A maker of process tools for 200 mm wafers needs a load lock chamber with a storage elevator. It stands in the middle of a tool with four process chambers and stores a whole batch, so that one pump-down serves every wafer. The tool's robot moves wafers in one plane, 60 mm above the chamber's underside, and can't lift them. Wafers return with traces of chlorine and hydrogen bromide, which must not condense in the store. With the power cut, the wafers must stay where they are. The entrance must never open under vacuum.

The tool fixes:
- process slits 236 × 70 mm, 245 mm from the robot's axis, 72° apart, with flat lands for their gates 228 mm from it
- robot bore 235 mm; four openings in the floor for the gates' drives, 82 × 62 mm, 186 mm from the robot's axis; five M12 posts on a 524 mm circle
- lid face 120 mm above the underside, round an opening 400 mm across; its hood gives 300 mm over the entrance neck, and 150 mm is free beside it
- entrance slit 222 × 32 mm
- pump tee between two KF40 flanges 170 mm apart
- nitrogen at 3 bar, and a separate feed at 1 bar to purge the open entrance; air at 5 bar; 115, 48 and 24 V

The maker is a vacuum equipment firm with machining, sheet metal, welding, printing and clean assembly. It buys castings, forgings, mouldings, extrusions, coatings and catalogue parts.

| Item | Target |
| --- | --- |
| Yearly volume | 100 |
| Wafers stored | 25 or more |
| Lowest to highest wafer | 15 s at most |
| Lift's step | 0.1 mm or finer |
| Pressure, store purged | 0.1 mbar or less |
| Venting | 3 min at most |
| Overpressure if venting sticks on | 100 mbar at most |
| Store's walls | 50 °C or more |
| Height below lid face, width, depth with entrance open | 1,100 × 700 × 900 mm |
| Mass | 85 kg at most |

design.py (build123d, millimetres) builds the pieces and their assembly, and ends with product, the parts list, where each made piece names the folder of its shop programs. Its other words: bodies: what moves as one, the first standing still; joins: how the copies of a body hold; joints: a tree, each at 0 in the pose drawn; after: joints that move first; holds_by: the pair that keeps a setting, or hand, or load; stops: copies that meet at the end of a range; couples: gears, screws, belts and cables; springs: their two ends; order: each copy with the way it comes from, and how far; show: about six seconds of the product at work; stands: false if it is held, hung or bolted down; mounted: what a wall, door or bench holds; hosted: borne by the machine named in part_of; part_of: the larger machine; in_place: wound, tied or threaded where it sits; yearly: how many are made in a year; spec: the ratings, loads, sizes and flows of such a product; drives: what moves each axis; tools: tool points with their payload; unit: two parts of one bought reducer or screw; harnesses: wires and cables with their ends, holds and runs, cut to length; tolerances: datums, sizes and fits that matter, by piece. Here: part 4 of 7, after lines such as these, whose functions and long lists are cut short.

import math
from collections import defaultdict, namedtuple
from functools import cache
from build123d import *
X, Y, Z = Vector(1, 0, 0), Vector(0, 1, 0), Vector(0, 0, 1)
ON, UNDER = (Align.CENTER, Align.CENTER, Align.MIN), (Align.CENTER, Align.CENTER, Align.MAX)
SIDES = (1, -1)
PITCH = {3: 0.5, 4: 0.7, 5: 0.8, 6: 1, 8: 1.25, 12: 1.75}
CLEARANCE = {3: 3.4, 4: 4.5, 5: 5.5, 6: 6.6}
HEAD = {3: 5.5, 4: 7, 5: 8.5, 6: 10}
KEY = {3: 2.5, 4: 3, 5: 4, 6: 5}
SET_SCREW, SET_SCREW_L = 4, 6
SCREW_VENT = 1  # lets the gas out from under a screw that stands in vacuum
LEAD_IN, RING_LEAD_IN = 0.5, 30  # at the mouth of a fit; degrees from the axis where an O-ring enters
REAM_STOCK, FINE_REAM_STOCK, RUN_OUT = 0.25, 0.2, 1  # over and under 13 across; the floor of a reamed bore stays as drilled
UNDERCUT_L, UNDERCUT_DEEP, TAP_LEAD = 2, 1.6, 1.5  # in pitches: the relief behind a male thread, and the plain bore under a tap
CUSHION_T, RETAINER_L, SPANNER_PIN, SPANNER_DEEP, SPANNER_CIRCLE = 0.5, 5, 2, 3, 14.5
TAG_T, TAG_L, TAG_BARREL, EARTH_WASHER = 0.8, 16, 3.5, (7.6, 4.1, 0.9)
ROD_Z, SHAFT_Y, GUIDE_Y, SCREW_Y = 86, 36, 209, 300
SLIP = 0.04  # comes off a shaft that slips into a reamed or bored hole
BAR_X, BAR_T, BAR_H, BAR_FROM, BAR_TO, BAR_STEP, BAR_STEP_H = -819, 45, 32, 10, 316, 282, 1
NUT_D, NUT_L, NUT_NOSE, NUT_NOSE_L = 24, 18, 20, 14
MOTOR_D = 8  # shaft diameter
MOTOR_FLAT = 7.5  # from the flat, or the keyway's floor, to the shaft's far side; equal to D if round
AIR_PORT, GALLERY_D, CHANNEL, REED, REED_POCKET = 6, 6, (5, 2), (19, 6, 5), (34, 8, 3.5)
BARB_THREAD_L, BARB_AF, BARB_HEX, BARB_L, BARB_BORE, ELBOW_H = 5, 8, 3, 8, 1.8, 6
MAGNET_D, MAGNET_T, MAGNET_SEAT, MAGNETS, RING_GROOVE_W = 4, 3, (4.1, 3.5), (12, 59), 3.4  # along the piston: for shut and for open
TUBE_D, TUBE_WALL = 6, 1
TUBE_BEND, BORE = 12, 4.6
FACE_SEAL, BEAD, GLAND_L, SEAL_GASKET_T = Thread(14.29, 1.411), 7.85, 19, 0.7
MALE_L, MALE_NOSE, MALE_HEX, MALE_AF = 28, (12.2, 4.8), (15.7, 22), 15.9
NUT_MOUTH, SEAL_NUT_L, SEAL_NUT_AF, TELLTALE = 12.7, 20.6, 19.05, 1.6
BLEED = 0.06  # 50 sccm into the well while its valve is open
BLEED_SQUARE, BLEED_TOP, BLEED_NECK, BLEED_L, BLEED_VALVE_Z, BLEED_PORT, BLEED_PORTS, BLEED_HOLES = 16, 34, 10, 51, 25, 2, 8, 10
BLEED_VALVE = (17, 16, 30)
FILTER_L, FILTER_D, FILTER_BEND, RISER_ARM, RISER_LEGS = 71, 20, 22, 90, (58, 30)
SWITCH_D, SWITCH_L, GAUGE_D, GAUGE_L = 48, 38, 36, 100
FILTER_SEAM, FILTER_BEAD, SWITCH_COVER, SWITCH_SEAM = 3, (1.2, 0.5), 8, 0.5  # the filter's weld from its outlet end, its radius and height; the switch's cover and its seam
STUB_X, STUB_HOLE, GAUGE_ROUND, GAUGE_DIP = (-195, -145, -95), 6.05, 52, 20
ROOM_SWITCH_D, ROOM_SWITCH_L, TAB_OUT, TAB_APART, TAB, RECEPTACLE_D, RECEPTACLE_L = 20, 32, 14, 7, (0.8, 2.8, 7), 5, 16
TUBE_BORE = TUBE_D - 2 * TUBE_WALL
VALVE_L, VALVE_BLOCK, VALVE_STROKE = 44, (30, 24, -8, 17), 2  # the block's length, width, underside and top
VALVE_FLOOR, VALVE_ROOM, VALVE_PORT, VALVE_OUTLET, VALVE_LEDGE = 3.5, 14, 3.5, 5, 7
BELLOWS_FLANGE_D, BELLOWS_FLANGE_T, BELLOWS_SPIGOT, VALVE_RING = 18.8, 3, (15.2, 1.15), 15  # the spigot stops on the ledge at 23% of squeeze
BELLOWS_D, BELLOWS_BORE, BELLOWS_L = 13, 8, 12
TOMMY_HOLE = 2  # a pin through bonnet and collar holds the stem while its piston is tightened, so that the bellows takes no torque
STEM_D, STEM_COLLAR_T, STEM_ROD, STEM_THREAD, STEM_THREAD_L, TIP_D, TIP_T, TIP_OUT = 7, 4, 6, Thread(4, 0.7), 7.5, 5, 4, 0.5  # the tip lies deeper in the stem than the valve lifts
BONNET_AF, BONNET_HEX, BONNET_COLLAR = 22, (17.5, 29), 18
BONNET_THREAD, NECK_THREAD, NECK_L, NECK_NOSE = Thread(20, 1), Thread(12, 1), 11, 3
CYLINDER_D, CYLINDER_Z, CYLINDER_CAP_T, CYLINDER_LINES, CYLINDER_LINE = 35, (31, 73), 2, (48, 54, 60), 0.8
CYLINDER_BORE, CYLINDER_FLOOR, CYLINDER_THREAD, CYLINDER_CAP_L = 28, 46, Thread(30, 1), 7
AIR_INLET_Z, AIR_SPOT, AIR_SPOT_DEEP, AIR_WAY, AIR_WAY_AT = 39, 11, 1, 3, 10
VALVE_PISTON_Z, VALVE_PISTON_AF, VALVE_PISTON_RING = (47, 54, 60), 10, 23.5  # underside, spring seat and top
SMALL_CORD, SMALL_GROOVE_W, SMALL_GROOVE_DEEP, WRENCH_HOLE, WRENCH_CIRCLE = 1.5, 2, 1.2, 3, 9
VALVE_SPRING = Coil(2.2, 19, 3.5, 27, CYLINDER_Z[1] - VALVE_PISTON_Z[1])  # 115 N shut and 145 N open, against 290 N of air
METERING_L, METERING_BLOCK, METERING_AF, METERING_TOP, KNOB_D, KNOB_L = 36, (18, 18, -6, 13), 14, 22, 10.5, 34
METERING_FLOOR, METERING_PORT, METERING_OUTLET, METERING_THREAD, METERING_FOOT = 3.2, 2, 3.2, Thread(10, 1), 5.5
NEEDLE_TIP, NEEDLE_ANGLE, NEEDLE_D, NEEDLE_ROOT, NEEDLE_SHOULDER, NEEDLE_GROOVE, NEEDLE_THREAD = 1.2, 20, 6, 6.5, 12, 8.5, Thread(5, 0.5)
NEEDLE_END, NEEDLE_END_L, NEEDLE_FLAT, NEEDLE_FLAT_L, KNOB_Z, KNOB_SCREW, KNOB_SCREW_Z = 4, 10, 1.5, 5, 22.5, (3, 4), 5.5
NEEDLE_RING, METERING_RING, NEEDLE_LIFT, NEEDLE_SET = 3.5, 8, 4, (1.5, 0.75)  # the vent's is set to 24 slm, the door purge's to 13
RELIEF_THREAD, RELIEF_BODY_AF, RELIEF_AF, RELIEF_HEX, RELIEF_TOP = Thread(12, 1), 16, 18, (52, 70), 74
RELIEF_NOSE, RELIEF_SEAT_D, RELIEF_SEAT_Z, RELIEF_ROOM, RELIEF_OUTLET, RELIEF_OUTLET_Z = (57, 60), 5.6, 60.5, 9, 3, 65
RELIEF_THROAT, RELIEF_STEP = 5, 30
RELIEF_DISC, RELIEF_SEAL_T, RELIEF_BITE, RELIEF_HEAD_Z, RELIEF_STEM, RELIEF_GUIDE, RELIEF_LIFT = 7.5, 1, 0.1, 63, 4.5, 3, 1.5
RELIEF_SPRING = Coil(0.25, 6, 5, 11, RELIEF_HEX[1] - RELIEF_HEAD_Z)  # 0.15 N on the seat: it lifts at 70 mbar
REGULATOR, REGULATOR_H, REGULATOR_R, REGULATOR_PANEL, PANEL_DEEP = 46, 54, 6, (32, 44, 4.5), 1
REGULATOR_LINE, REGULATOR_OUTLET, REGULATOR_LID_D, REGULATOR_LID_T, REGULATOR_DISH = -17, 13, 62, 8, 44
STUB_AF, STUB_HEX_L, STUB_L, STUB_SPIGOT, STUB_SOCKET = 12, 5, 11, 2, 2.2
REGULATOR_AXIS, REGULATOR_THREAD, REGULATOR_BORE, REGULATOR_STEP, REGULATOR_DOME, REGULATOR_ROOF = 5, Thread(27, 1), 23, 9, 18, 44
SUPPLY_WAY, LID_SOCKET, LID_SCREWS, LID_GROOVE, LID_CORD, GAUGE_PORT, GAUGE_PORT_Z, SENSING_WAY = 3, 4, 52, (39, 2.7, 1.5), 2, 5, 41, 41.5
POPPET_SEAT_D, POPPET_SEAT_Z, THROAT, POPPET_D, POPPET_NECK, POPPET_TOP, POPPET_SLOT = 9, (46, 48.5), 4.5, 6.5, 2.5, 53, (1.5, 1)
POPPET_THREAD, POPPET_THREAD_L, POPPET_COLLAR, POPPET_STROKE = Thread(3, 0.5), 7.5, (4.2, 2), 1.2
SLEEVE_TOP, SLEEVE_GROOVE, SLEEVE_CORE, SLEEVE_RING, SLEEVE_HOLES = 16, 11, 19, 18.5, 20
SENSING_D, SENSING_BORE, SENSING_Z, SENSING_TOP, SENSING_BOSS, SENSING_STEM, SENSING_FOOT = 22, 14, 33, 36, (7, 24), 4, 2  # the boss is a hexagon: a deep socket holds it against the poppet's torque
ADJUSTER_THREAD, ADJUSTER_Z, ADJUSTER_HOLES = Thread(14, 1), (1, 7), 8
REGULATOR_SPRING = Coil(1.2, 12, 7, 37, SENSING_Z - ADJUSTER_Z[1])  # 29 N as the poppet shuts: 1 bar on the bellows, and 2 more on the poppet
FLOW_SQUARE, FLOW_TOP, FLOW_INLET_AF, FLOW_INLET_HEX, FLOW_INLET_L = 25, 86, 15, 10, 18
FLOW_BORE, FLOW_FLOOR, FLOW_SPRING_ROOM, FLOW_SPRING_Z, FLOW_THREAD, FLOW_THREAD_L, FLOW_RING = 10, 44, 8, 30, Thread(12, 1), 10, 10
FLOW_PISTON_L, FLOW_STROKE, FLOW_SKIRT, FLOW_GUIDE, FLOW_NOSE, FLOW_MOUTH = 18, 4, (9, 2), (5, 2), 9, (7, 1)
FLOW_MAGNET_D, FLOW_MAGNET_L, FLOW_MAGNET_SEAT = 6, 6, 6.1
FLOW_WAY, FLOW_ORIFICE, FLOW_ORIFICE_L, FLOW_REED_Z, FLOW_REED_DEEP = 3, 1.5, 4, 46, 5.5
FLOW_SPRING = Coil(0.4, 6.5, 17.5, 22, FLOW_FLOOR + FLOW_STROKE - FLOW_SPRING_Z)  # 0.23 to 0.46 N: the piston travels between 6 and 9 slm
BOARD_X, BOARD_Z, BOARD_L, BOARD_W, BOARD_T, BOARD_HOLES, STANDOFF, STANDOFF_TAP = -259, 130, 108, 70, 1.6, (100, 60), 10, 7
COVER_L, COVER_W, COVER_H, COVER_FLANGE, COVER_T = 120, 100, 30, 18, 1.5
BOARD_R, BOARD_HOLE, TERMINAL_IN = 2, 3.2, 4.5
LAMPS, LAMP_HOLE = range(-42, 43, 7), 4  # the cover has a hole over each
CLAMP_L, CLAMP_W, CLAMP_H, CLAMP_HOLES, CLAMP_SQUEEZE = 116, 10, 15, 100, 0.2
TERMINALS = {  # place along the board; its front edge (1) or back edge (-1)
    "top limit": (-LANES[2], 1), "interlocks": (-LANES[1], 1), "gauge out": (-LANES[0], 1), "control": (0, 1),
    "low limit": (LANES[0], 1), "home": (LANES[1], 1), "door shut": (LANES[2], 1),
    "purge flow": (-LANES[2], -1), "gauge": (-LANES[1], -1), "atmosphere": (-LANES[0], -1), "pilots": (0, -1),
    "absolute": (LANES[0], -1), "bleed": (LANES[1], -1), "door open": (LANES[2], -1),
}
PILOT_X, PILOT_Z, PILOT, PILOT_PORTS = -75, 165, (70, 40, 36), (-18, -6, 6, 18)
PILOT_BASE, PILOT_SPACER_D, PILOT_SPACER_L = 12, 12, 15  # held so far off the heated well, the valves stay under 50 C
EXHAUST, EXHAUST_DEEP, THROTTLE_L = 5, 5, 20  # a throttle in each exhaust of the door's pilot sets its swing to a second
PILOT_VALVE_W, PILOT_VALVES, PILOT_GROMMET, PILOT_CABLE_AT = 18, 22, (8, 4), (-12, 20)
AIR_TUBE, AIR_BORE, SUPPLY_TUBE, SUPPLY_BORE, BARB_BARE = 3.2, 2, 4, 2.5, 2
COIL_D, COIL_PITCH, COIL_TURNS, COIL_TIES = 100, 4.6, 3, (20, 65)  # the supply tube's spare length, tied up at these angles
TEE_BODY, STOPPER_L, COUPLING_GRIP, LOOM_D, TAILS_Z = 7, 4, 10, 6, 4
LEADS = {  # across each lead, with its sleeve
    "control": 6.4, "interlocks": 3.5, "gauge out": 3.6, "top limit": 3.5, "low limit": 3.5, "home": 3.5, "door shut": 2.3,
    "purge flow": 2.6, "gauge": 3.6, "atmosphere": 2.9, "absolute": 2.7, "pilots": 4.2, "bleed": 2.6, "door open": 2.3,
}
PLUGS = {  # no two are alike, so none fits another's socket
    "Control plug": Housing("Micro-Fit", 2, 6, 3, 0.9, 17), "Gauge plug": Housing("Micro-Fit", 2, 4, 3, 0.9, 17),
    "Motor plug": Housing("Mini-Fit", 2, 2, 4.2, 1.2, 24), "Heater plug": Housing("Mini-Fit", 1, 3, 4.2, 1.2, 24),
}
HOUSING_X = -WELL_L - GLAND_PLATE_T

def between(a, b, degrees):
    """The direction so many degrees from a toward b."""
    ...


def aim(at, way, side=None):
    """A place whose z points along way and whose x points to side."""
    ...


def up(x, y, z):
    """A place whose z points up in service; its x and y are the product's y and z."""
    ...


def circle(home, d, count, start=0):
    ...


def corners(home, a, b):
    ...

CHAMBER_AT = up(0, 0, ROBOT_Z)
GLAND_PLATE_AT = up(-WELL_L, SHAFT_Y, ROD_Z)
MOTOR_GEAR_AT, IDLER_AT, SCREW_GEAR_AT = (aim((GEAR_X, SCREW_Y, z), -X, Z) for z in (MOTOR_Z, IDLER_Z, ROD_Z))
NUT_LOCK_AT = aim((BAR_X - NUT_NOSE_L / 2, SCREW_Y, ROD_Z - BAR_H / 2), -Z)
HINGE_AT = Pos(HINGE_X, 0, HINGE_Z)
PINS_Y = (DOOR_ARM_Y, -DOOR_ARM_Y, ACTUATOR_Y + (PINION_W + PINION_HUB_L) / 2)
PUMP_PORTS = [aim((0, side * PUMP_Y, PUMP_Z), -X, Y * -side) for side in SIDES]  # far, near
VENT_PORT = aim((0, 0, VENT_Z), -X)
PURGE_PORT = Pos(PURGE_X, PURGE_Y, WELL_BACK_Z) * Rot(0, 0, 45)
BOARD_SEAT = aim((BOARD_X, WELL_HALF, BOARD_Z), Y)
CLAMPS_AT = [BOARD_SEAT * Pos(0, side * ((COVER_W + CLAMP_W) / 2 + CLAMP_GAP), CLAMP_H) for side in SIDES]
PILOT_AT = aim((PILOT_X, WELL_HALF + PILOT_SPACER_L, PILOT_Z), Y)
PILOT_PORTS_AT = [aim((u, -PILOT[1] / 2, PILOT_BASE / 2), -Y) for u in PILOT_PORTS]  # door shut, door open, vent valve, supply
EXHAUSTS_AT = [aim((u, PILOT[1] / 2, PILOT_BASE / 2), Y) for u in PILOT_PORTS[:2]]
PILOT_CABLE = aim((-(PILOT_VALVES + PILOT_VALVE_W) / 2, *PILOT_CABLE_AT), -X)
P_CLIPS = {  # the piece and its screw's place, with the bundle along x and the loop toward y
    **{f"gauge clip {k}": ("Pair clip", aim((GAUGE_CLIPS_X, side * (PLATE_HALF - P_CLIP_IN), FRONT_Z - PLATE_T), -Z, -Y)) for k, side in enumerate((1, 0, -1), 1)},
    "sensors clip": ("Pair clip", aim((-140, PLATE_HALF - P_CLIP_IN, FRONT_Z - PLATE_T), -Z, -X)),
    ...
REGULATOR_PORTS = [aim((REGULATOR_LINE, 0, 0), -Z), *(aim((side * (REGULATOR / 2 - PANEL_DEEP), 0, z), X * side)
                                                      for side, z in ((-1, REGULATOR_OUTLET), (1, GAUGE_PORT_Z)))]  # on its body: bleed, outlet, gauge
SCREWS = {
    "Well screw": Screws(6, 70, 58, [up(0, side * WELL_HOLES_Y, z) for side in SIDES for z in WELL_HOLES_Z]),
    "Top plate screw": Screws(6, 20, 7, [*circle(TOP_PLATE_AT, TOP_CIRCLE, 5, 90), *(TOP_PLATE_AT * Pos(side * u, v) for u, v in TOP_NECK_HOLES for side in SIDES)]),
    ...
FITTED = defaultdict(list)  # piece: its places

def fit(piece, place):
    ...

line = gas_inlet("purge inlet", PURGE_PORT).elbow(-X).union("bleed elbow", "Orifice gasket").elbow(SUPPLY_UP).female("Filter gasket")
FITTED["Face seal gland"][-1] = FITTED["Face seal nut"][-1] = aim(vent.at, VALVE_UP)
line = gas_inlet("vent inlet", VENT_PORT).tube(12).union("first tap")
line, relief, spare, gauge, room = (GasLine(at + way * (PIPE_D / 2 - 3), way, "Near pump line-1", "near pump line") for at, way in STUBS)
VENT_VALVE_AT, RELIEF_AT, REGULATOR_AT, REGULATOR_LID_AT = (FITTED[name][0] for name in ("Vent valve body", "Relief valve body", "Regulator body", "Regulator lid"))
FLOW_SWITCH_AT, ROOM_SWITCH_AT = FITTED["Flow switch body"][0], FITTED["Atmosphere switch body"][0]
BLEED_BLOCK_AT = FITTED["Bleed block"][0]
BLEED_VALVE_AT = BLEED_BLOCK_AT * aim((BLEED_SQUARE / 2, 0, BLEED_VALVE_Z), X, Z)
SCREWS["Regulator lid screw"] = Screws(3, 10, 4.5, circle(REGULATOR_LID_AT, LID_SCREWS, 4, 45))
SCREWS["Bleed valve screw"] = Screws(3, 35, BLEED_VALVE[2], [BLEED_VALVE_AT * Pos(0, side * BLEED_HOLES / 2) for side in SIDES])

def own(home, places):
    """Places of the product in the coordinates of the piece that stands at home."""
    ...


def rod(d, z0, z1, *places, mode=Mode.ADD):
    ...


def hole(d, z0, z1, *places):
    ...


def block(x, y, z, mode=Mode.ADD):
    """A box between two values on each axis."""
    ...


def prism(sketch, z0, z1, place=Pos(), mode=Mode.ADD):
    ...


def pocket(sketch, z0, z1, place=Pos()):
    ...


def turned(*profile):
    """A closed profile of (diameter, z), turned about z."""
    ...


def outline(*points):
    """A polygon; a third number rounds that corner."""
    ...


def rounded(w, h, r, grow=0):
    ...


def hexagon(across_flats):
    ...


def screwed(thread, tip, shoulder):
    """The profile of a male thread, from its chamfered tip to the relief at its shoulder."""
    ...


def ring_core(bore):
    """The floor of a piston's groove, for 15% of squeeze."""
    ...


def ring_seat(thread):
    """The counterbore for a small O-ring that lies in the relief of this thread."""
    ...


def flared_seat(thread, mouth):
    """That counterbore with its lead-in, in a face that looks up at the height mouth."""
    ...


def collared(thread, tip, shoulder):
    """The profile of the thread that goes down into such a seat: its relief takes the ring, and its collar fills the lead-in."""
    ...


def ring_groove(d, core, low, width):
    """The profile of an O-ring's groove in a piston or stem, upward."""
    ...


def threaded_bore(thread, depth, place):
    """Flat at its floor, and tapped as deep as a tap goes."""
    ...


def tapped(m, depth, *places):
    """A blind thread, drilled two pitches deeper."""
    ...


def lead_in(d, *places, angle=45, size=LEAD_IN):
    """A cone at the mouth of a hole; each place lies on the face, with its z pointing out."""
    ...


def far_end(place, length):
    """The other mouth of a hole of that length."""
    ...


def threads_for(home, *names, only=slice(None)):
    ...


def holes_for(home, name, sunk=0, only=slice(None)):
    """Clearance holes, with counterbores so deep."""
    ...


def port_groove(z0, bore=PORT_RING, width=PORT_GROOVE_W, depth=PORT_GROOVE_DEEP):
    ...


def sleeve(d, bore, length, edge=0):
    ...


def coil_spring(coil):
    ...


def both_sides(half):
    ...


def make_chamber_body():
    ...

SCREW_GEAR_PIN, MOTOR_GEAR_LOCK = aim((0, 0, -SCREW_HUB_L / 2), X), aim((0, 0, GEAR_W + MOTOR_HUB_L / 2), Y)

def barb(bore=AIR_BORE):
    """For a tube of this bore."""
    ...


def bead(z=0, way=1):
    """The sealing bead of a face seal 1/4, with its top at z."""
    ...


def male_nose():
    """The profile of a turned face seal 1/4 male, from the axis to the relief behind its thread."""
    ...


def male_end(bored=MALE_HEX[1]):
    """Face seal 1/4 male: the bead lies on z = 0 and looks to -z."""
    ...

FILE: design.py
@cache
def make_face_seal_gland(d=TUBE_D):
    """The weld end lies on z = 0."""
    with BuildPart() as gland:
        turned((TUBE_BORE, 0), (TUBE_BORE, GLAND_L - 9), (BORE, GLAND_L - 8), (BORE, GLAND_L - 0.4), *bead(GLAND_L, -1), (11.4, GLAND_L - 0.4), (11.4, GLAND_L - 2.5), (12.65, GLAND_L - 2.5), (12.65, GLAND_L - 4.8),
               (8.9, GLAND_L - 4.8), (8.9, GLAND_L - 9), (d, GLAND_L - 10), (d, 0))
    return gland.part


@cache
def make_face_seal_nut():
    mouth = GLAND_L + NUT_MOUTH
    with BuildPart() as part:
        prism(hexagon(SEAL_NUT_AF), mouth - SEAL_NUT_L, mouth)
        hole(FACE_SEAL.d, GLAND_L - 4.8, mouth)
        hole(9.1, 0, mouth)
        hole(TELLTALE, -SEAL_NUT_AF, SEAL_NUT_AF, aim((0, 0, GLAND_L - 1), Y))  # leak test holes
    return part.part


@cache
def make_face_seal_cap():
    with BuildPart() as cap:
        prism(hexagon(SEAL_NUT_AF), -NUT_MOUTH, 11)
        hole(FACE_SEAL.d, -NUT_MOUTH, 0.4)
        turned(*bead())
        hole(9, 7, 11)
    return cap.part


@cache
def make_face_seal_gasket():
    return sleeve(11.9, 5.6, SEAL_GASKET_T)


def make_orifice_gasket():
    return sleeve(11.9, BLEED, SEAL_GASKET_T)


def make_filter_gasket():
    with BuildPart() as disc:
        rod(11.9, 0, SEAL_GASKET_T)
    return disc.part


BLEED_WAYS = [Pos(side * BLEED_PORTS / 2, 0) for side in SIDES]  # on the valve's seat: from the regulator, to the well
BLEED_WEB = [BLEED_VALVE_Z - side * (BLEED_PORTS - BLEED_PORT) / 2 for side in SIDES]


def make_bleed_block():
    """Square bar with a face seal 1/4 male, and a neck on which the regulator is welded; the gas gets past its web only through the valve on its side."""
    shoulder = MALE_HEX[0]
    with BuildPart() as body:
        turned(*male_nose(), (0, shoulder))
        prism(rounded(BLEED_SQUARE, BLEED_SQUARE, LEAD_IN), shoulder, BLEED_TOP)
        rod(BLEED_NECK, BLEED_TOP, BLEED_L)
        rod(TUBE_D, BLEED_L, BLEED_L + STUB_SPIGOT)
        hole(BORE, 0, BLEED_WEB[0])
        hole(TUBE_BORE, BLEED_WEB[1], BLEED_L + STUB_SPIGOT)
        hole(BLEED_PORT, -BLEED_SQUARE / 2, 0, *own(BLEED_BLOCK_AT, [BLEED_VALVE_AT * place for place in BLEED_WAYS]))
        threads_for(BLEED_BLOCK_AT, "Bleed valve screw")
    return body.part


def make_bleed_valve():
    length, width, height = BLEED_VALVE
    with BuildPart() as valve:
        prism(rounded(length, width, 1), 0, height)
        hole(BLEED_PORT, 0, BLEED_PORT, *BLEED_WAYS)
        holes_for(BLEED_VALVE_AT, "Bleed valve screw")
    return valve.part


def make_gas_filter():
    end = male_end()
    with BuildPart() as can:
        rod(FILTER_D, MALE_HEX[1], FILTER_L - MALE_HEX[1])
        fillet(can.edges().filter_by(GeomType.CIRCLE), 0.5)
        with Locations((0, 0, FILTER_L - MALE_HEX[1] - FILTER_SEAM)):
            Torus(FILTER_D / 2 + FILTER_BEAD[1] - FILTER_BEAD[0], FILTER_BEAD[0])
        add([end, aim((0, 0, FILTER_L), -Z) * end])
        hole(BORE, 0, FILTER_L)
    return can.part


GAUGE_GLAND = aim((0, -GAUGE_D / 2, GAUGE_L - 18), -Y)


def make_vacuum_gauge():
    end = male_end()
    with BuildPart() as head:
        turned((0, MALE_HEX[1]), (17, MALE_HEX[1]), (17, 42), (GAUGE_D, GAUGE_L - 22), (GAUGE_D, GAUGE_L - 3), (GAUGE_D - 6, GAUGE_L), (10, GAUGE_L), (8, GAUGE_L + 3), (0, GAUGE_L + 3))
        add(end)
        rod(20, 60, GAUGE_L - 6, Pos(GAUGE_D / 2, 0))  # socket for its lead
        rod(6, -2, 14, GAUGE_GLAND)  # the lead's gland, with its collar
        rod(8, 7, 11, GAUGE_GLAND)
        hole(16, GAUGE_L - 12, GAUGE_L - 6, Pos(GAUGE_D / 2, 0))
        hole(BORE, 0, 60)
    return head.part


def make_absolute_switch():
    end = male_end()
    with BuildPart() as can:
        rod(SWITCH_D, MALE_L, MALE_L + SWITCH_L)
        fillet(can.edges().filter_by(GeomType.CIRCLE), 2)
        port_groove(MALE_L + SWITCH_L - SWITCH_COVER, SWITCH_D - 2 * SWITCH_SEAM, 2 * SWITCH_SEAM, SWITCH_SEAM)
        add(end)
        rod(12, MALE_HEX[1], MALE_L)
        hole(BORE, 0, MALE_L + 5)
        hole(4, MALE_L + SWITCH_L - 4, MALE_L + SWITCH_L, Pos(), Pos(18, -8), Pos(-14, -13))  # set point, zero and span
    return can.part


TAB_Z = MALE_HEX[0] + 3
TABS_AT = [Pos(TAB_OUT, side * TAB_APART / 2, TAB_Z) for side in SIDES]


def make_atmosphere_switch_body():
    end = male_end()
    with BuildPart() as body:
        add(end)
        block((BORE, TAB_OUT + RECEPTACLE_D / 2), (-TAB_APART, TAB_APART), (MALE_HEX[0], TAB_Z))
        for place in TABS_AT:
            prism(rounded(*TAB[:2], 0.2), 0, TAB[2], place)
    return body.part


def make_atmosphere_switch_cap():
    """The moulded case of its microswitch."""
    with BuildPart() as cap:
        rod(ROOM_SWITCH_D, MALE_HEX[1], ROOM_SWITCH_L)
        fillet(cap.edges().sort_by(Axis.Z)[-1], 2)
    return cap.part


@cache
def make_crimp_receptacle():
    with BuildPart() as receptacle:
        rod(RECEPTACLE_D, 0, RECEPTACLE_L)
        pocket(rounded(TAB[0] - 0.05, TAB[1], 0.2), 0, TAB[2])  # its rolled edges spring on to the tab
        hole(RECEPTACLE_D / 2, TAB[2] + 2, RECEPTACLE_L)
    return receptacle.part


# ---------------------------------------------------------------- vent valve
def valve_ends(length):
    """Inlet and outlet."""
    return [aim((side * length / 2, 0, 0), X * side) for side in (-1, 1)]


def valve_block(length, size, floor, port, outlet):
    """A block with two weld ends. The inlet comes up through the seat, in the middle of the floor; the outlet leaves beside it."""
    (long, wide, low, top), ends = size, valve_ends(length)
    prism(rounded(wide, top - low, 1), -long / 2, long / 2, up(0, 0, (low + top) / 2))
    rod(TUBE_D, -length, 0, ends[0])
    for end, x in zip(ends, (0, outlet)):
        hole(TUBE_BORE, x - length / 2, 0, end)
        hole(port, 0, floor, Pos(x, 0))


def wrench_holes(z):
    """For a pin wrench; they also vent the spring's room."""
    return circle(Pos(0, 0, z), WRENCH_CIRCLE, 2)


VALVE_MOUTH = Pos(0, 0, VALVE_BLOCK[3])
BELLOWS_Z = VALVE_LEDGE + BELLOWS_FLANGE_T
COLLAR_Z = BELLOWS_Z + BELLOWS_L
BONNET_VENT, STEM_HOLD = (aim((0, -across / 2, COLLAR_Z + STEM_COLLAR_T / 2), -Y) for across in (BONNET_AF, BELLOWS_D))
BONNET_ROOF, ROD_RING_Z = COLLAR_Z + STEM_COLLAR_T + VALVE_STROKE, CYLINDER_Z[0] + NECK_L
AIR_INLET, AIR_RISER = aim((AIR_SPOT_DEEP - CYLINDER_D / 2, 0, AIR_INLET_Z), -X, Y), Pos(-AIR_WAY_AT, 0, CYLINDER_FLOOR)


def make_vent_valve_body():
    with BuildPart() as body:
        valve_block(VALVE_L, VALVE_BLOCK, VALVE_FLOOR, VALVE_PORT, VALVE_OUTLET)
        hole(VALVE_ROOM, VALVE_FLOOR, VALVE_LEDGE)
        threaded_bore(BONNET_THREAD, VALVE_BLOCK[3] - VALVE_LEDGE, VALVE_MOUTH)
    return body.part


def make_bellows_flange():
    spigot, step = BELLOWS_SPIGOT
    with BuildPart() as flange:
        turned((BELLOWS_BORE, 0), (spigot, 0), (spigot, step), (BELLOWS_FLANGE_D, step), (BELLOWS_FLANGE_D, BELLOWS_FLANGE_T), (BELLOWS_BORE, BELLOWS_FLANGE_T))
    return flange.part


def make_vent_bellows():
    return sleeve(BELLOWS_D, BELLOWS_BORE, BELLOWS_L)


def make_vent_valve_stem():
    foot, seat, collar, d, piston = VALVE_FLOOR + TIP_OUT, VALVE_FLOOR + TIP_T, COLLAR_Z + STEM_COLLAR_T, STEM_ROD - SLIP, VALVE_PISTON_Z[0]
    with BuildPart() as stem:
        turned((0, piston + STEM_THREAD_L), *screwed(STEM_THREAD, piston + STEM_THREAD_L, piston), (d - 0.6, piston), (d, piston - 0.6), (d, collar), (BELLOWS_D, collar),
               (BELLOWS_D, COLLAR_Z), (STEM_D, COLLAR_Z), (STEM_D, foot), (TIP_D, foot), (TIP_D, seat), (0, seat))
        hole(TOMMY_HOLE, -BELLOWS_D, 0, STEM_HOLD)
    return stem.part


def make_vent_valve_tip():
    with BuildPart() as tip:
        rod(TIP_D + 0.08, 0, TIP_T)
        chamfer(tip.edges().sort_by(Axis.Z)[-1], LEAD_IN)
    return tip.part


def make_vent_valve_bonnet():
    """It holds the bellows' flange on its ledge, stops the stem, and carries the cylinder."""
    (low, high), base, bore = BONNET_HEX, CYLINDER_Z[0], STEM_ROD + 0.4
    neck, nose = screwed(NECK_THREAD, ROD_RING_Z - NECK_NOSE, base), ROD_RING_Z - 0.2
    with BuildPart() as bonnet:
        turned(*screwed(BONNET_THREAD, BELLOWS_Z, low), (BONNET_COLLAR, high), (BONNET_COLLAR, base), *reversed(neck), (neck[0][0], nose), (0, nose), (0, BELLOWS_Z))
        prism(hexagon(BONNET_AF), low, high)
        hole(VALVE_ROOM, BELLOWS_Z, BONNET_ROOF)
        hole(bore, BONNET_ROOF, nose)
        hole(TOMMY_HOLE, -BONNET_AF, 0, BONNET_VENT)
    return bonnet.part


def make_vent_valve_cylinder():
    (base, top), (d, pitch) = CYLINDER_Z, CYLINDER_THREAD
    end = top - CYLINDER_CAP_L - TAP_LEAD
    lines = [point for z in CYLINDER_LINES for point in ring_groove(CYLINDER_D, CYLINDER_D - CYLINDER_LINE, z, CYLINDER_LINE)]
    with BuildPart() as cylinder:
        turned((STEM_ROD, base), (CYLINDER_D - 3, base), (CYLINDER_D, base + 1.5), *lines, (CYLINDER_D, top), (d, top), (d, end), (d - pitch, end), (d - pitch, end - TAP_LEAD),
               (CYLINDER_BORE, end - TAP_LEAD - 1), (CYLINDER_BORE, CYLINDER_FLOOR), (STEM_ROD, CYLINDER_FLOOR))
        threaded_bore(NECK_THREAD, NECK_L, aim((0, 0, base), -Z))
        hole(STEM_ROD + 2 * SMALL_GROOVE_DEEP, ROD_RING_Z, ROD_RING_Z + SMALL_GROOVE_W)
        hole(AIR_SPOT, 0, AIR_SPOT_DEEP + 1, AIR_INLET)
        tapped(AIR_PORT, BARB_THREAD_L + TAP_LEAD, AIR_INLET)
        hole(AIR_WAY, AIR_INLET_Z - CYLINDER_FLOOR, 0, AIR_RISER)
    return cylinder.part


def make_vent_valve_piston():
    """Tightened on the stem's shoulder with 0.5 N m and thread lock."""
    (low, seat, top), d = VALVE_PISTON_Z, CYLINDER_BORE - 4 * SLIP
    with BuildPart() as piston:
        turned((0, low), (d - 1, low), (d, low + 0.5), *ring_groove(d, ring_core(CYLINDER_BORE), (low + seat - RING_GROOVE_W) / 2, RING_GROOVE_W), (d, seat), (0, seat))
        prism(hexagon(VALVE_PISTON_AF), seat, top)
        tapped(STEM_THREAD.d, STEM_THREAD_L + TAP_LEAD, aim((0, 0, low), -Z))
    return piston.part


def make_vent_valve_spring():
    return coil_spring(VALVE_SPRING)


def make_vent_valve_cap():
    seat, top = CYLINDER_Z[1], CYLINDER_Z[1] + CYLINDER_CAP_T
    with BuildPart() as cap:
        turned((0, seat), (VALVE_SPRING.outer + 1, seat), (VALVE_SPRING.outer + 1, seat - CYLINDER_CAP_L), *screwed(CYLINDER_THREAD, seat - CYLINDER_CAP_L, seat),
               (CYLINDER_D, seat), (CYLINDER_D, top - 1), (CYLINDER_D - 2, top), (0, top))
        hole(WRENCH_HOLE, -CYLINDER_CAP_T, 0, *wrench_holes(top))
    return cap.part


# ---------------------------------------------------------------- metering valves
METERING_MOUTH, KNOB_LOCK = Pos(0, 0, METERING_BLOCK[3]), aim((0, 0, KNOB_Z + KNOB_SCREW_Z), Y)
METERING_RING_SEAT = ring_seat(METERING_THREAD)
NEEDLE_STOP = NEEDLE_SHOULDER + NEEDLE_LIFT


@cache
def make_metering_valve_body():
    with BuildPart() as body:
        valve_block(METERING_L, METERING_BLOCK, METERING_FLOOR, METERING_PORT, METERING_OUTLET)
        threaded_bore(METERING_THREAD, METERING_BLOCK[3] - METERING_FLOOR, METERING_MOUTH)
        flared_seat(METERING_THREAD, METERING_BLOCK[3])
    return body.part


@cache
def make_metering_bonnet():
    seat = METERING_BLOCK[3]
    with BuildPart() as bonnet:
        turned((0, METERING_FOOT), *collared(METERING_THREAD, METERING_FOOT, seat), (0, seat))
        prism(hexagon(METERING_AF), seat, METERING_TOP)
        hole(NEEDLE_D, METERING_FOOT, NEEDLE_STOP)
        lead_in(NEEDLE_D, aim((0, 0, METERING_FOOT), -Z), angle=RING_LEAD_IN)
        hole(NEEDLE_THREAD.d, NEEDLE_STOP, METERING_TOP)
    return bonnet.part


@cache
def make_metering_needle():
    """As it stands when shut. It goes into the bonnet from below, so that it can't be screwed out."""
    taper, d, end, top = 2 * math.tan(math.radians(NEEDLE_ANGLE / 2)), NEEDLE_D - SLIP, NEEDLE_END - SLIP, KNOB_Z + NEEDLE_END_L
    tip = METERING_FLOOR - (METERING_PORT - NEEDLE_TIP) / taper
    with BuildPart() as needle:
        turned((0, tip), (NEEDLE_TIP, tip), (NEEDLE_TIP + taper * (NEEDLE_ROOT - tip), NEEDLE_ROOT), (d, NEEDLE_ROOT),
               *ring_groove(d, NEEDLE_D - 2 * SMALL_GROOVE_DEEP, NEEDLE_GROOVE, SMALL_GROOVE_W), (d, NEEDLE_SHOULDER),
               *reversed(screwed(NEEDLE_THREAD, KNOB_Z, NEEDLE_SHOULDER)[1:]), (end, KNOB_Z), (end, top - LEAD_IN), (end - 2 * LEAD_IN, top), (0, top))
        pocket(rounded(NEEDLE_FLAT_L + 2, NEEDLE_FLAT_L, 1), NEEDLE_FLAT, NEEDLE_END, KNOB_LOCK)
    return needle.part


@cache
def make_metering_knob():
    """Knurled over its outer half."""
    with BuildPart() as knob:
        rod(KNOB_D, KNOB_Z, KNOB_Z + KNOB_L)
        chamfer(knob.edges().filter_by(GeomType.CIRCLE), LEAD_IN)
        hole(NEEDLE_END, KNOB_Z, KNOB_Z + NEEDLE_END_L + 1)
        hole(NEEDLE_END - FINE_REAM_STOCK, KNOB_Z, KNOB_Z + NEEDLE_END_L + 1 + RUN_OUT)
        hole(KNOB_SCREW[0], 0, KNOB_D, KNOB_LOCK)
    return knob.part


# ---------------------------------------------------------------- relief valve
RELIEF_SEAL_Z, RELIEF_VENT = RELIEF_SEAT_Z - RELIEF_BITE, aim((0, RELIEF_AF / 2, RELIEF_OUTLET_Z), Y)


def make_relief_valve_body():
    """A face seal 1/4 male at one end, a narrow seat at the other."""
    (start, end), (low, high), d = RELIEF_NOSE, MALE_HEX, RELIEF_THREAD.d
    nose = d - UNDERCUT_DEEP * RELIEF_THREAD.pitch
    with BuildPart() as body:
        turned(*male_nose(), (d, high), (d, start - (d - nose) / 2), (nose, start), (nose, end),
               (RELIEF_SEAT_D + 1, end), (RELIEF_SEAT_D, RELIEF_SEAT_Z), (0, RELIEF_SEAT_Z))
        prism(hexagon(RELIEF_BODY_AF), low, high)
        hole(BORE, 0, RELIEF_STEP)
        hole(RELIEF_THROAT, RELIEF_STEP, RELIEF_SEAT_Z)
    return body.part


def make_relief_valve_cap():
    low, high = RELIEF_HEX
    with BuildPart() as cap:
        prism(hexagon(RELIEF_AF), low, high)
        rod(RELIEF_THREAD.d, high, RELIEF_TOP)
        threaded_bore(RELIEF_THREAD, RELIEF_NOSE[1] - low, aim((0, 0, low), -Z))
        hole(RELIEF_ROOM, low, high)
        hole(RELIEF_GUIDE, high, RELIEF_TOP)
        hole(RELIEF_OUTLET, -RELIEF_AF, 0, RELIEF_VENT)
    return cap.part


def make_relief_poppet():
    face, stop, top, guide = RELIEF_SEAL_Z + RELIEF_SEAL_T, RELIEF_HEX[1] - RELIEF_LIFT, RELIEF_TOP - LEAD_IN, RELIEF_GUIDE - 2 * SLIP
    with BuildPart() as poppet:
        turned((0, face), (RELIEF_DISC, face), (RELIEF_DISC, RELIEF_HEAD_Z), (RELIEF_STEM, RELIEF_HEAD_Z), (RELIEF_STEM, stop), (guide, stop), (guide, top), (0, top))
    return poppet.part


def make_relief_spring():
    return coil_spring(RELIEF_SPRING)


def make_relief_seal():
    with BuildPart() as disc:
        rod(RELIEF_DISC, 0, RELIEF_SEAL_T)
    return disc.part


# ---------------------------------------------------------------- regulator
REGULATOR_FACES = [aim(way * REGULATOR / 2 + Z * REGULATOR_H / 2, way) for way in (X, Y, -X, -Y)]
SPRING_ROOM, POPPET_ROOM = aim((REGULATOR_AXIS, 0, 0), -Z), Pos(REGULATOR_AXIS, 0, REGULATOR_H)
LID_INLET = Pos(REGULATOR_LINE, 0, REGULATOR_LID_T)


def make_regulator_body():
    bleed, outlet, gauge = REGULATOR_PORTS
    with BuildPart() as body:
        prism(rounded(REGULATOR, REGULATOR, REGULATOR_R), 0, REGULATOR_H)
        for face in REGULATOR_FACES:
            pocket(rounded(*REGULATOR_PANEL), -PANEL_DEEP, 0, face)
        threaded_bore(REGULATOR_THREAD, REGULATOR_STEP, SPRING_ROOM)
        hole(REGULATOR_BORE, -SENSING_TOP, 0, SPRING_ROOM)
        hole(REGULATOR_DOME, -REGULATOR_ROOF, 0, SPRING_ROOM)
        lead_in(REGULATOR_BORE, SPRING_ROOM * Pos(0, 0, -REGULATOR_STEP), angle=RING_LEAD_IN)
        hole(THROAT, REGULATOR_ROOF - REGULATOR_H, 0, POPPET_ROOM)
        hole(POPPET_SEAT_D, POPPET_SEAT_Z[0] - REGULATOR_H, 0, POPPET_ROOM)
        with BuildSketch(Plane.XY.offset(REGULATOR_H)):  # from the lid's inlet to the poppet
            SlotCenterPoint(((REGULATOR_LINE + REGULATOR_AXIS) / 2, 0), (REGULATOR_AXIS, 0), SUPPLY_WAY)
        extrude(amount=-SUPPLY_WAY, mode=Mode.SUBTRACT)
        hole(GAUGE_PORT, REGULATOR_AXIS - gauge.position.X, 0, gauge)
        hole(GAUGE_PORT - PITCH[GAUGE_PORT], -SENSING_WAY, 0, gauge)  # over the piston, to the bore of both outlets
        hole(BORE, -GAUGE_PORT_Z, 0, bleed)
        hole(TUBE_BORE, outlet.position.X - REGULATOR_LINE, 0, outlet)
        hole(STUB_HOLE, -STUB_SOCKET, 0, bleed, outlet)
        threads_for(REGULATOR_AT, "Regulator lid screw")
    return body.part


def make_regulator_lid():
    with BuildPart() as lid:
        rod(REGULATOR_LID_D, 0, REGULATOR_LID_T)
        chamfer(lid.edges().filter_by(GeomType.CIRCLE), 1)
        hole(REGULATOR_DISH, REGULATOR_LID_T - PANEL_DEEP, REGULATOR_LID_T)
        port_groove(0, *LID_GROOVE)
        hole(SUPPLY_WAY, -REGULATOR_LID_T, 0, LID_INLET)
        hole(STUB_HOLE, -LID_SOCKET, 0, LID_INLET)
        holes_for(REGULATOR_LID_AT, "Regulator lid screw", sunk=REGULATOR_LID_T)
    return lid.part


@cache
def make_weld_stub():
    with BuildPart() as stub:
        rod(TUBE_D, -STUB_SPIGOT, STUB_L)
        chamfer(stub.edges().sort_by(Axis.Z)[0], 0.3)
        prism(hexagon(STUB_AF), 0, STUB_HEX_L)
        hole(TUBE_BORE, -STUB_SPIGOT, STUB_L)
    return stub.part


def make_regulator_seat():
    (low, high), d = POPPET_SEAT_Z, POPPET_SEAT_D + 0.08
    with BuildPart() as seat:
        turned((THROAT, low), (d - 2 * LEAD_IN, low), (d, low + LEAD_IN), (d, high), (THROAT + 2 * LEAD_IN, high), (THROAT, high - LEAD_IN))
    return seat.part


POPPET_APEX = POPPET_SEAT_Z[1] + POPPET_STROKE - THROAT / 2 - LEAD_IN


def poppet_profile():
    (collar, collar_l), tip = POPPET_COLLAR, SENSING_TOP - POPPET_THREAD_L
    return [(0, tip), *screwed(POPPET_THREAD, tip, SENSING_TOP), (collar, SENSING_TOP), (collar, SENSING_TOP + collar_l), (POPPET_NECK, SENSING_TOP + collar_l),
            *((d, POPPET_APEX + d / 2) for d in (POPPET_NECK, POPPET_D)), (POPPET_D, POPPET_TOP), (0, POPPET_TOP)]


def make_regulator_poppet():
    """Screwed through the seat into the piston, with 0.2 N m and a drop of vacuum epoxy; it stands open while there is no pressure."""
    width, depth = POPPET_SLOT
    with BuildPart() as poppet:
        turned(*poppet_profile())
        block((-POPPET_D, POPPET_D), (-width / 2, width / 2), (POPPET_TOP - depth, POPPET_TOP), Mode.SUBTRACT)
    return poppet.part


SLEEVE_WRENCH = circle(Rot(180, 0, 0), SLEEVE_HOLES, 2)

def make_regulator_sleeve():
    """It carries the bellows, seals in the body, and stops on the body's step."""
    (d, pitch), nose = REGULATOR_THREAD, REGULATOR_BORE - 2 * SLIP
    root, relief = d - UNDERCUT_DEEP * pitch, REGULATOR_STEP - TAP_LEAD * pitch
    with BuildPart() as part:
        turned((ADJUSTER_THREAD.d, 0), (root, 0), (d, (d - root) / 2), (d, relief - (d - root) / 2), (root, relief), (root, REGULATOR_STEP), (nose, REGULATOR_STEP),
               *ring_groove(nose, SLEEVE_CORE, SLEEVE_GROOVE, RING_GROOVE_W), (nose, SLEEVE_TOP), (ADJUSTER_THREAD.d, SLEEVE_TOP))
        hole(WRENCH_HOLE, -SPANNER_DEEP, 0, *SLEEVE_WRENCH)
    return part.part


def make_regulator_bellows():
    return sleeve(SENSING_D, SENSING_BORE, SENSING_Z - SLEEVE_TOP)


def make_regulator_piston():
    """It closes the bellows; its stem is guided in the adjuster, so that nothing rubs in the gas."""
    (boss, boss_z), stem = SENSING_BOSS, SENSING_STEM - 2 * SLIP
    with BuildPart() as piston:
        turned((0, SENSING_FOOT), (stem - 2 * LEAD_IN, SENSING_FOOT), (stem, SENSING_FOOT + LEAD_IN), (stem, SENSING_Z),
               (SENSING_D, SENSING_Z), (SENSING_D, SENSING_TOP), (0, SENSING_TOP))
        prism(hexagon(boss), boss_z, SENSING_Z)
        tapped(POPPET_THREAD.d, POPPET_THREAD_L + 1, Pos(0, 0, SENSING_TOP))
    return piston.part


def make_regulator_spring():
    return coil_spring(REGULATOR_SPRING)


ADJUSTER_WRENCH = circle(Pos(0, 0, ADJUSTER_Z[1]), ADJUSTER_HOLES, 2)


def make_regulator_adjuster():
    """Set once against a gauge, with thread lock; the wrench's holes vent the bellows."""
    low, high = ADJUSTER_Z
    with BuildPart() as plug:
        rod(ADJUSTER_THREAD.d, low, high)
        chamfer(plug.edges().filter_by(GeomType.CIRCLE), UNDERCUT_DEEP / 2)
        hole(SENSING_STEM, low, high)
        hole(SPANNER_PIN, low - high, 0, *ADJUSTER_WRENCH)
    return plug.part


def make_gauge_port_plug():
    with BuildPart() as plug:
        rod(GAUGE_PORT, -4, 0)
        prism(hexagon(7), 0, 3.5)
    return plug.part


# ---------------------------------------------------------------- flow switch
FLOW_PISTON_Z = FLOW_FLOOR + FLOW_STROKE
FLOW_STOP = FLOW_PISTON_Z + FLOW_PISTON_L
FLOW_ORIFICE_Z = FLOW_STOP - FLOW_ORIFICE_L - LEAD_IN
FLOW_MAGNET_Z = FLOW_ORIFICE_Z - FLOW_MAGNET_L
FLOW_TAPPED = FLOW_THREAD_L + TAP_LEAD
FLOW_REED = aim((0, FLOW_SQUARE / 2, FLOW_REED_Z), Y, Z)


def make_flow_switch_body():
    """Square bar; its outlet is a face seal 1/4 male."""
    shoulder, mouth = MALE_HEX[0], Pos(0, 0, FLOW_TOP)
    with BuildPart() as body:
        turned(*male_nose(), (0, shoulder))
        prism(rounded(FLOW_SQUARE, FLOW_SQUARE, LEAD_IN), shoulder, FLOW_TOP)
        hole(BORE, 0, FLOW_SPRING_Z)
        hole(FLOW_SPRING_ROOM, FLOW_SPRING_Z, FLOW_FLOOR)
        hole(FLOW_BORE - FINE_REAM_STOCK, FLOW_FLOOR, FLOW_TOP)
        hole(FLOW_BORE, FLOW_FLOOR + RUN_OUT, FLOW_TOP)
        threaded_bore(FLOW_THREAD, FLOW_TAPPED + TAP_LEAD, mouth)
        flared_seat(FLOW_THREAD, FLOW_TOP)
        pocket(rounded(*REED_POCKET), -FLOW_REED_DEEP, 0, FLOW_REED)  # for the reed switch
    return body.part


def make_flow_switch_inlet():
    """Its nose stops the piston; its other end is welded to the metering valve."""
    tip, top, (mouth, mouth_deep) = FLOW_TOP - FLOW_THREAD_L, FLOW_TOP + FLOW_INLET_L, FLOW_MOUTH
    with BuildPart() as inlet:
        turned((0, FLOW_STOP), (FLOW_NOSE, FLOW_STOP), (FLOW_NOSE, tip), *collared(FLOW_THREAD, tip, FLOW_TOP), (0, FLOW_TOP))
        prism(hexagon(FLOW_INLET_AF), FLOW_TOP, FLOW_TOP + FLOW_INLET_HEX)
        rod(TUBE_D, FLOW_TOP, top)
        hole(TUBE_BORE, FLOW_STOP, top)
        hole(mouth, FLOW_STOP, FLOW_STOP + mouth_deep)
    return inlet.part


def make_flow_piston():
    (skirt, skirt_l), (guide, guide_l), d, low = FLOW_SKIRT, FLOW_GUIDE, FLOW_BORE - 2 * SLIP, FLOW_PISTON_Z
    with BuildPart() as piston:
        turned((FLOW_WAY, low - guide_l), (guide, low - guide_l), (guide, low), (skirt, low), (skirt, low + skirt_l), (d, low + skirt_l + LEAD_IN),
               (d, FLOW_ORIFICE_Z - LEAD_IN), (skirt, FLOW_ORIFICE_Z), (skirt, FLOW_STOP), (FLOW_WAY, FLOW_STOP))  # relieved where the orifice swells it
        hole(FLOW_MAGNET_SEAT, FLOW_MAGNET_Z, FLOW_STOP)
    return piston.part


def make_flow_orifice():
    """Pressed into the piston, it shuts the magnet in."""
    with BuildPart() as plug:
        rod(FLOW_MAGNET_SEAT + 0.1, 0, FLOW_ORIFICE_L)
        chamfer(plug.edges().filter_by(GeomType.CIRCLE), 0.3)
        hole(FLOW_ORIFICE, 0, FLOW_ORIFICE_L)
    return plug.part


def make_flow_spring():
    return coil_spring(FLOW_SPRING)


# ---------------------------------------------------------------- electrics and air
def make_interconnect_board():
    with BuildPart() as board:
        prism(rounded(BOARD_L, BOARD_W, BOARD_R), 0, BOARD_T)
        hole(BOARD_HOLE, 0, BOARD_T, *corners(Pos(), *BOARD_HOLES))
    return board.part


def make_board_cover():
    """A hat; the lead clamps close its ends."""
    a, t = COVER_L / 2, COVER_T
    half = [(a - t, COVER_H - t, t), (a - t, 0, 2 * t), (a + COVER_FLANGE, 0), (a + COVER_FLANGE, t), (a, t, t), (a, COVER_H, 2 * t)]
    with BuildPart() as cover:
        prism(outline(*both_sides(half)), -COVER_W / 2, COVER_W / 2, Rot(90, 0, 0))
        holes_for(BOARD_SEAT, "Cover screw")
        hole(LAMP_HOLE, COVER_H - t, COVER_H, *[Pos(u, 0) for u in LAMPS])
    return cover.part


def clamp_vees(edge):
    """Place and depth of each lead's vee, at that edge of the board."""
    return sorted((u, (LEADS[name] - CLAMP_SQUEEZE) / math.sqrt(2)) for name, (u, side) in TERMINALS.items() if side == edge)


@cache
def make_lead_clamp(edge=1):
    """Two of these, face to face at z = 0, grip the leads in their vees and close one end of the cover."""
    with BuildPart() as clamp:
        prism(rounded(CLAMP_L, CLAMP_W, 1), -CLAMP_H, 0)
        for u, depth in clamp_vees(edge):
            pocket(outline((u - depth, 0), (u, -depth), (u + depth, 0)), -CLAMP_W, CLAMP_W, Rot(90, 0, 0))
        holes_for(CLAMPS_AT[0], "Clamp screw", only=slice(2))
    return clamp.part


def make_wire_clamp():
    """For the thinner, sleeved wires at the back edge."""
    return make_lead_clamp(-1)


@cache
def make_standoff():
    with BuildPart() as standoff:
        prism(hexagon(5.5), 0, STANDOFF)
        rod(3, -6, 0)
        hole(3, STANDOFF - 6, STANDOFF)
    return standoff.part


def make_pilot_spacer():
    return sleeve(PILOT_SPACER_D, CLEARANCE[SCREWS["Pilot screw"].m], PILOT_SPACER_L)


def make_pilot_valves():
    length, width, height = PILOT
    with BuildPart() as manifold:
        Box(length, width, PILOT_BASE, align=ON)
        for side in SIDES:
            prism(rounded(PILOT_VALVE_W, width, 1.5), 0, height, Pos(side * PILOT_VALVES / 2, 0))
        rod(PILOT_GROMMET[0], 0, PILOT_GROMMET[1], PILOT_CABLE)
        hole(AIR_PORT, -BARB_THREAD_L - 2, 0, *PILOT_PORTS_AT)
        hole(EXHAUST, -EXHAUST_DEEP - 2, 0, *EXHAUSTS_AT)
        holes_for(PILOT_AT, "Pilot screw")
    return manifold.part


@cache
def make_exhaust_throttle():
    """Hexagon, silencer, lock nut and the needle's knob."""
    with BuildPart() as throttle:
        rod(EXHAUST, -EXHAUST_DEEP, 0)
        prism(hexagon(BARB_AF), 0, 4)
        rod(BARB_AF - 1, 4, 11)
        prism(hexagon(BARB_AF - 1), 11, 13)
        rod(3, 13, THROTTLE_L - 3)
        rod(EXHAUST, THROTTLE_L - 3, THROTTLE_L)
    return throttle.part


def make_air_coupling():
    """The plug half of a quick coupling; its tube enters at z = 0."""
    with BuildPart() as coupling:
        turned((SUPPLY_TUBE, 0), (7, 0), (9, 2), (9, 12), (6, 12), (6, 19), (5, 20), (SUPPLY_BORE, 20), (SUPPLY_BORE, COUPLING_GRIP), (SUPPLY_TUBE, COUPLING_GRIP))
    return coupling.part


TEE_PORTS = [aim(way * TEE_BODY / 2, way) for way in (-Z, Z, X)]  # from the host, spare tap, to the pilots


def make_air_tee():
    tails = [place * barb(SUPPLY_BORE) for place in TEE_PORTS]
    with BuildPart() as tee:
        Box(TEE_BODY, TEE_BODY, TEE_BODY)
        add(tails)
        hole(AIR_BORE, -TEE_BODY - BARB_L, BARB_L, TEE_PORTS[0])
        hole(BARB_BORE, -TEE_BODY / 2, BARB_L, TEE_PORTS[2])
    return tee.part


def make_tube_plug():
    tail = barb(SUPPLY_BORE)
    with BuildPart() as stopper:
        rod(SUPPLY_TUBE, -STOPPER_L, 0)
        add(tail)
    return stopper.part


def make_earth_tag():
    with BuildPart() as tag:
        rod(8, 0, TAG_T)
        block((2 - TAG_L, 0), (-2, 2), (0, TAG_T))
        block((-TAG_L, -TAG_L / 2), (-2, 2), (0, TAG_BARREL))
        hole(4.3, 0, TAG_T)
    return tag.part


def plug(name):
    """A free crimp housing with shrouded pins and the catch for its socket's latch; its wires leave at z = 0."""
    _, rows, columns, pitch, rim, length = PLUGS[name]
    top = (rows * pitch + rim) / 2
    with BuildPart() as shell:
        prism(rounded(columns * pitch + rim, 2 * top, 0.5), -length, 0)
        block((-1.5, 1.5), (top, top + 1.4), (3 - length, 6 - length))
        for floor, depth in ((-length, length / 2), (-length / 4, length / 4)):
            with Locations((0, 0, floor)), GridLocations(pitch, pitch, columns, rows):
                Box(pitch - 0.6, pitch - 0.6, depth, align=ON, mode=Mode.SUBTRACT)
    return shell.part


@cache
def cap_screw(m, length, vented=False):
    with BuildPart() as screw:
        turned((0, -length), (0.8 * m, -length), (m, 0.1 * m - length), (m, 0), (HEAD[m], 0), (HEAD[m], 0.9 * m), (HEAD[m] - 0.2 * m, m), (0, m))
        pocket(hexagon(KEY[m]), 0.45 * m, m)
        if vented:
            hole(SCREW_VENT, -length, m)
    return screw.part


@cache
def set_screw(m, length):
    with BuildPart() as screw:
        rod(m, -length, 0)
        chamfer(screw.edges().sort_by(Axis.Z)[0], m / 8)
        pocket(hexagon(m / 2), -0.4 * length, 0)
    return screw.part


def screws(name):
    m, length, grip, places = SCREWS[name]
    return [place * Pos(0, 0, grip) * cap_screw(m, length, name.startswith("Vented")) for place in places]


def fitted(name, piece):
    return [place * piece for place in FITTED[name]]


def raised(places, z, piece):
    return [place * Pos(0, 0, z) * piece for place in places]


SET_SCREWS_AT = [NUT_LOCK_AT * Pos(0, 0, NUT_NOSE / 2 + SET_SCREW_L - BAR_H / 2), MOTOR_GEAR_AT * MOTOR_GEAR_LOCK * Pos(0, 0, MOTOR_FLAT - MOTOR_D / 2 + SET_SCREW_L)]
CROSS_PINS_AT = [*(HINGE_AT * Pos(0, y) * Rot(0, 0, 90) for y in PINS_Y), SCREW_GEAR_AT * SCREW_GEAR_PIN]
PORT_RINGS_AT, GLAND_RINGS_AT = [*PUMP_PORTS, VENT_PORT, PURGE_PORT], [aim(GLAND_PLATE_AT.position, -X), up(HOUSING_X, SHAFT_Y, ROD_Z)]
FLOW_REED_AT = FLOW_SWITCH_AT * far_end(FLOW_REED, FLOW_REED_DEEP) * Pos(4, 0)
ELBOW_AT = VENT_VALVE_AT * AIR_INLET * Rot(0, 0, 25)
PLUGS_AT = {name: aim((x, y, (housing.rows * housing.pitch + housing.rim) / 2), between(X, Y, turn), between(X, Y, turn + 90))
            for (name, housing), (x, y, turn) in zip(PLUGS.items(), ((-327, -385, 138), (-324, -340, 68), (-273, 542, -75), (-97, 421, 180)))}
CLIPS = {name: fit(*clip) for name, clip in P_CLIPS.items()}
COIL_AT = aim((-84, -198, 551), (0.23, -0.27, 0.94))


def on_coil(degrees):
    """A place on the coiled supply tube, with its z along the tube."""
    return COIL_AT * Rot(0, 0, degrees) * aim((COIL_D / 2, 0, COIL_PITCH * (COIL_TURNS - 1 - degrees / 360)), Y)


COIL_TIES_AT = [on_coil(turn + 360) * aim((0, 0, 0), -X, Z) for turn in COIL_TIES]
AIR_COUPLING_AT = COIL_AT * aim((-10, -28, 8), (-1, 0.5, 0), Z)
AIR_TEE_AT, AIR_STOPPER_AT = aim((-226, -83, 640), between(X, Z, 18), -Z), aim((-183, -83, 643), between(-X, Z, 12))

if __name__ == "__main__":
    assembly = Compound(children=[
        CHAMBER_AT * make_chamber_body(),  # Chamber body-1
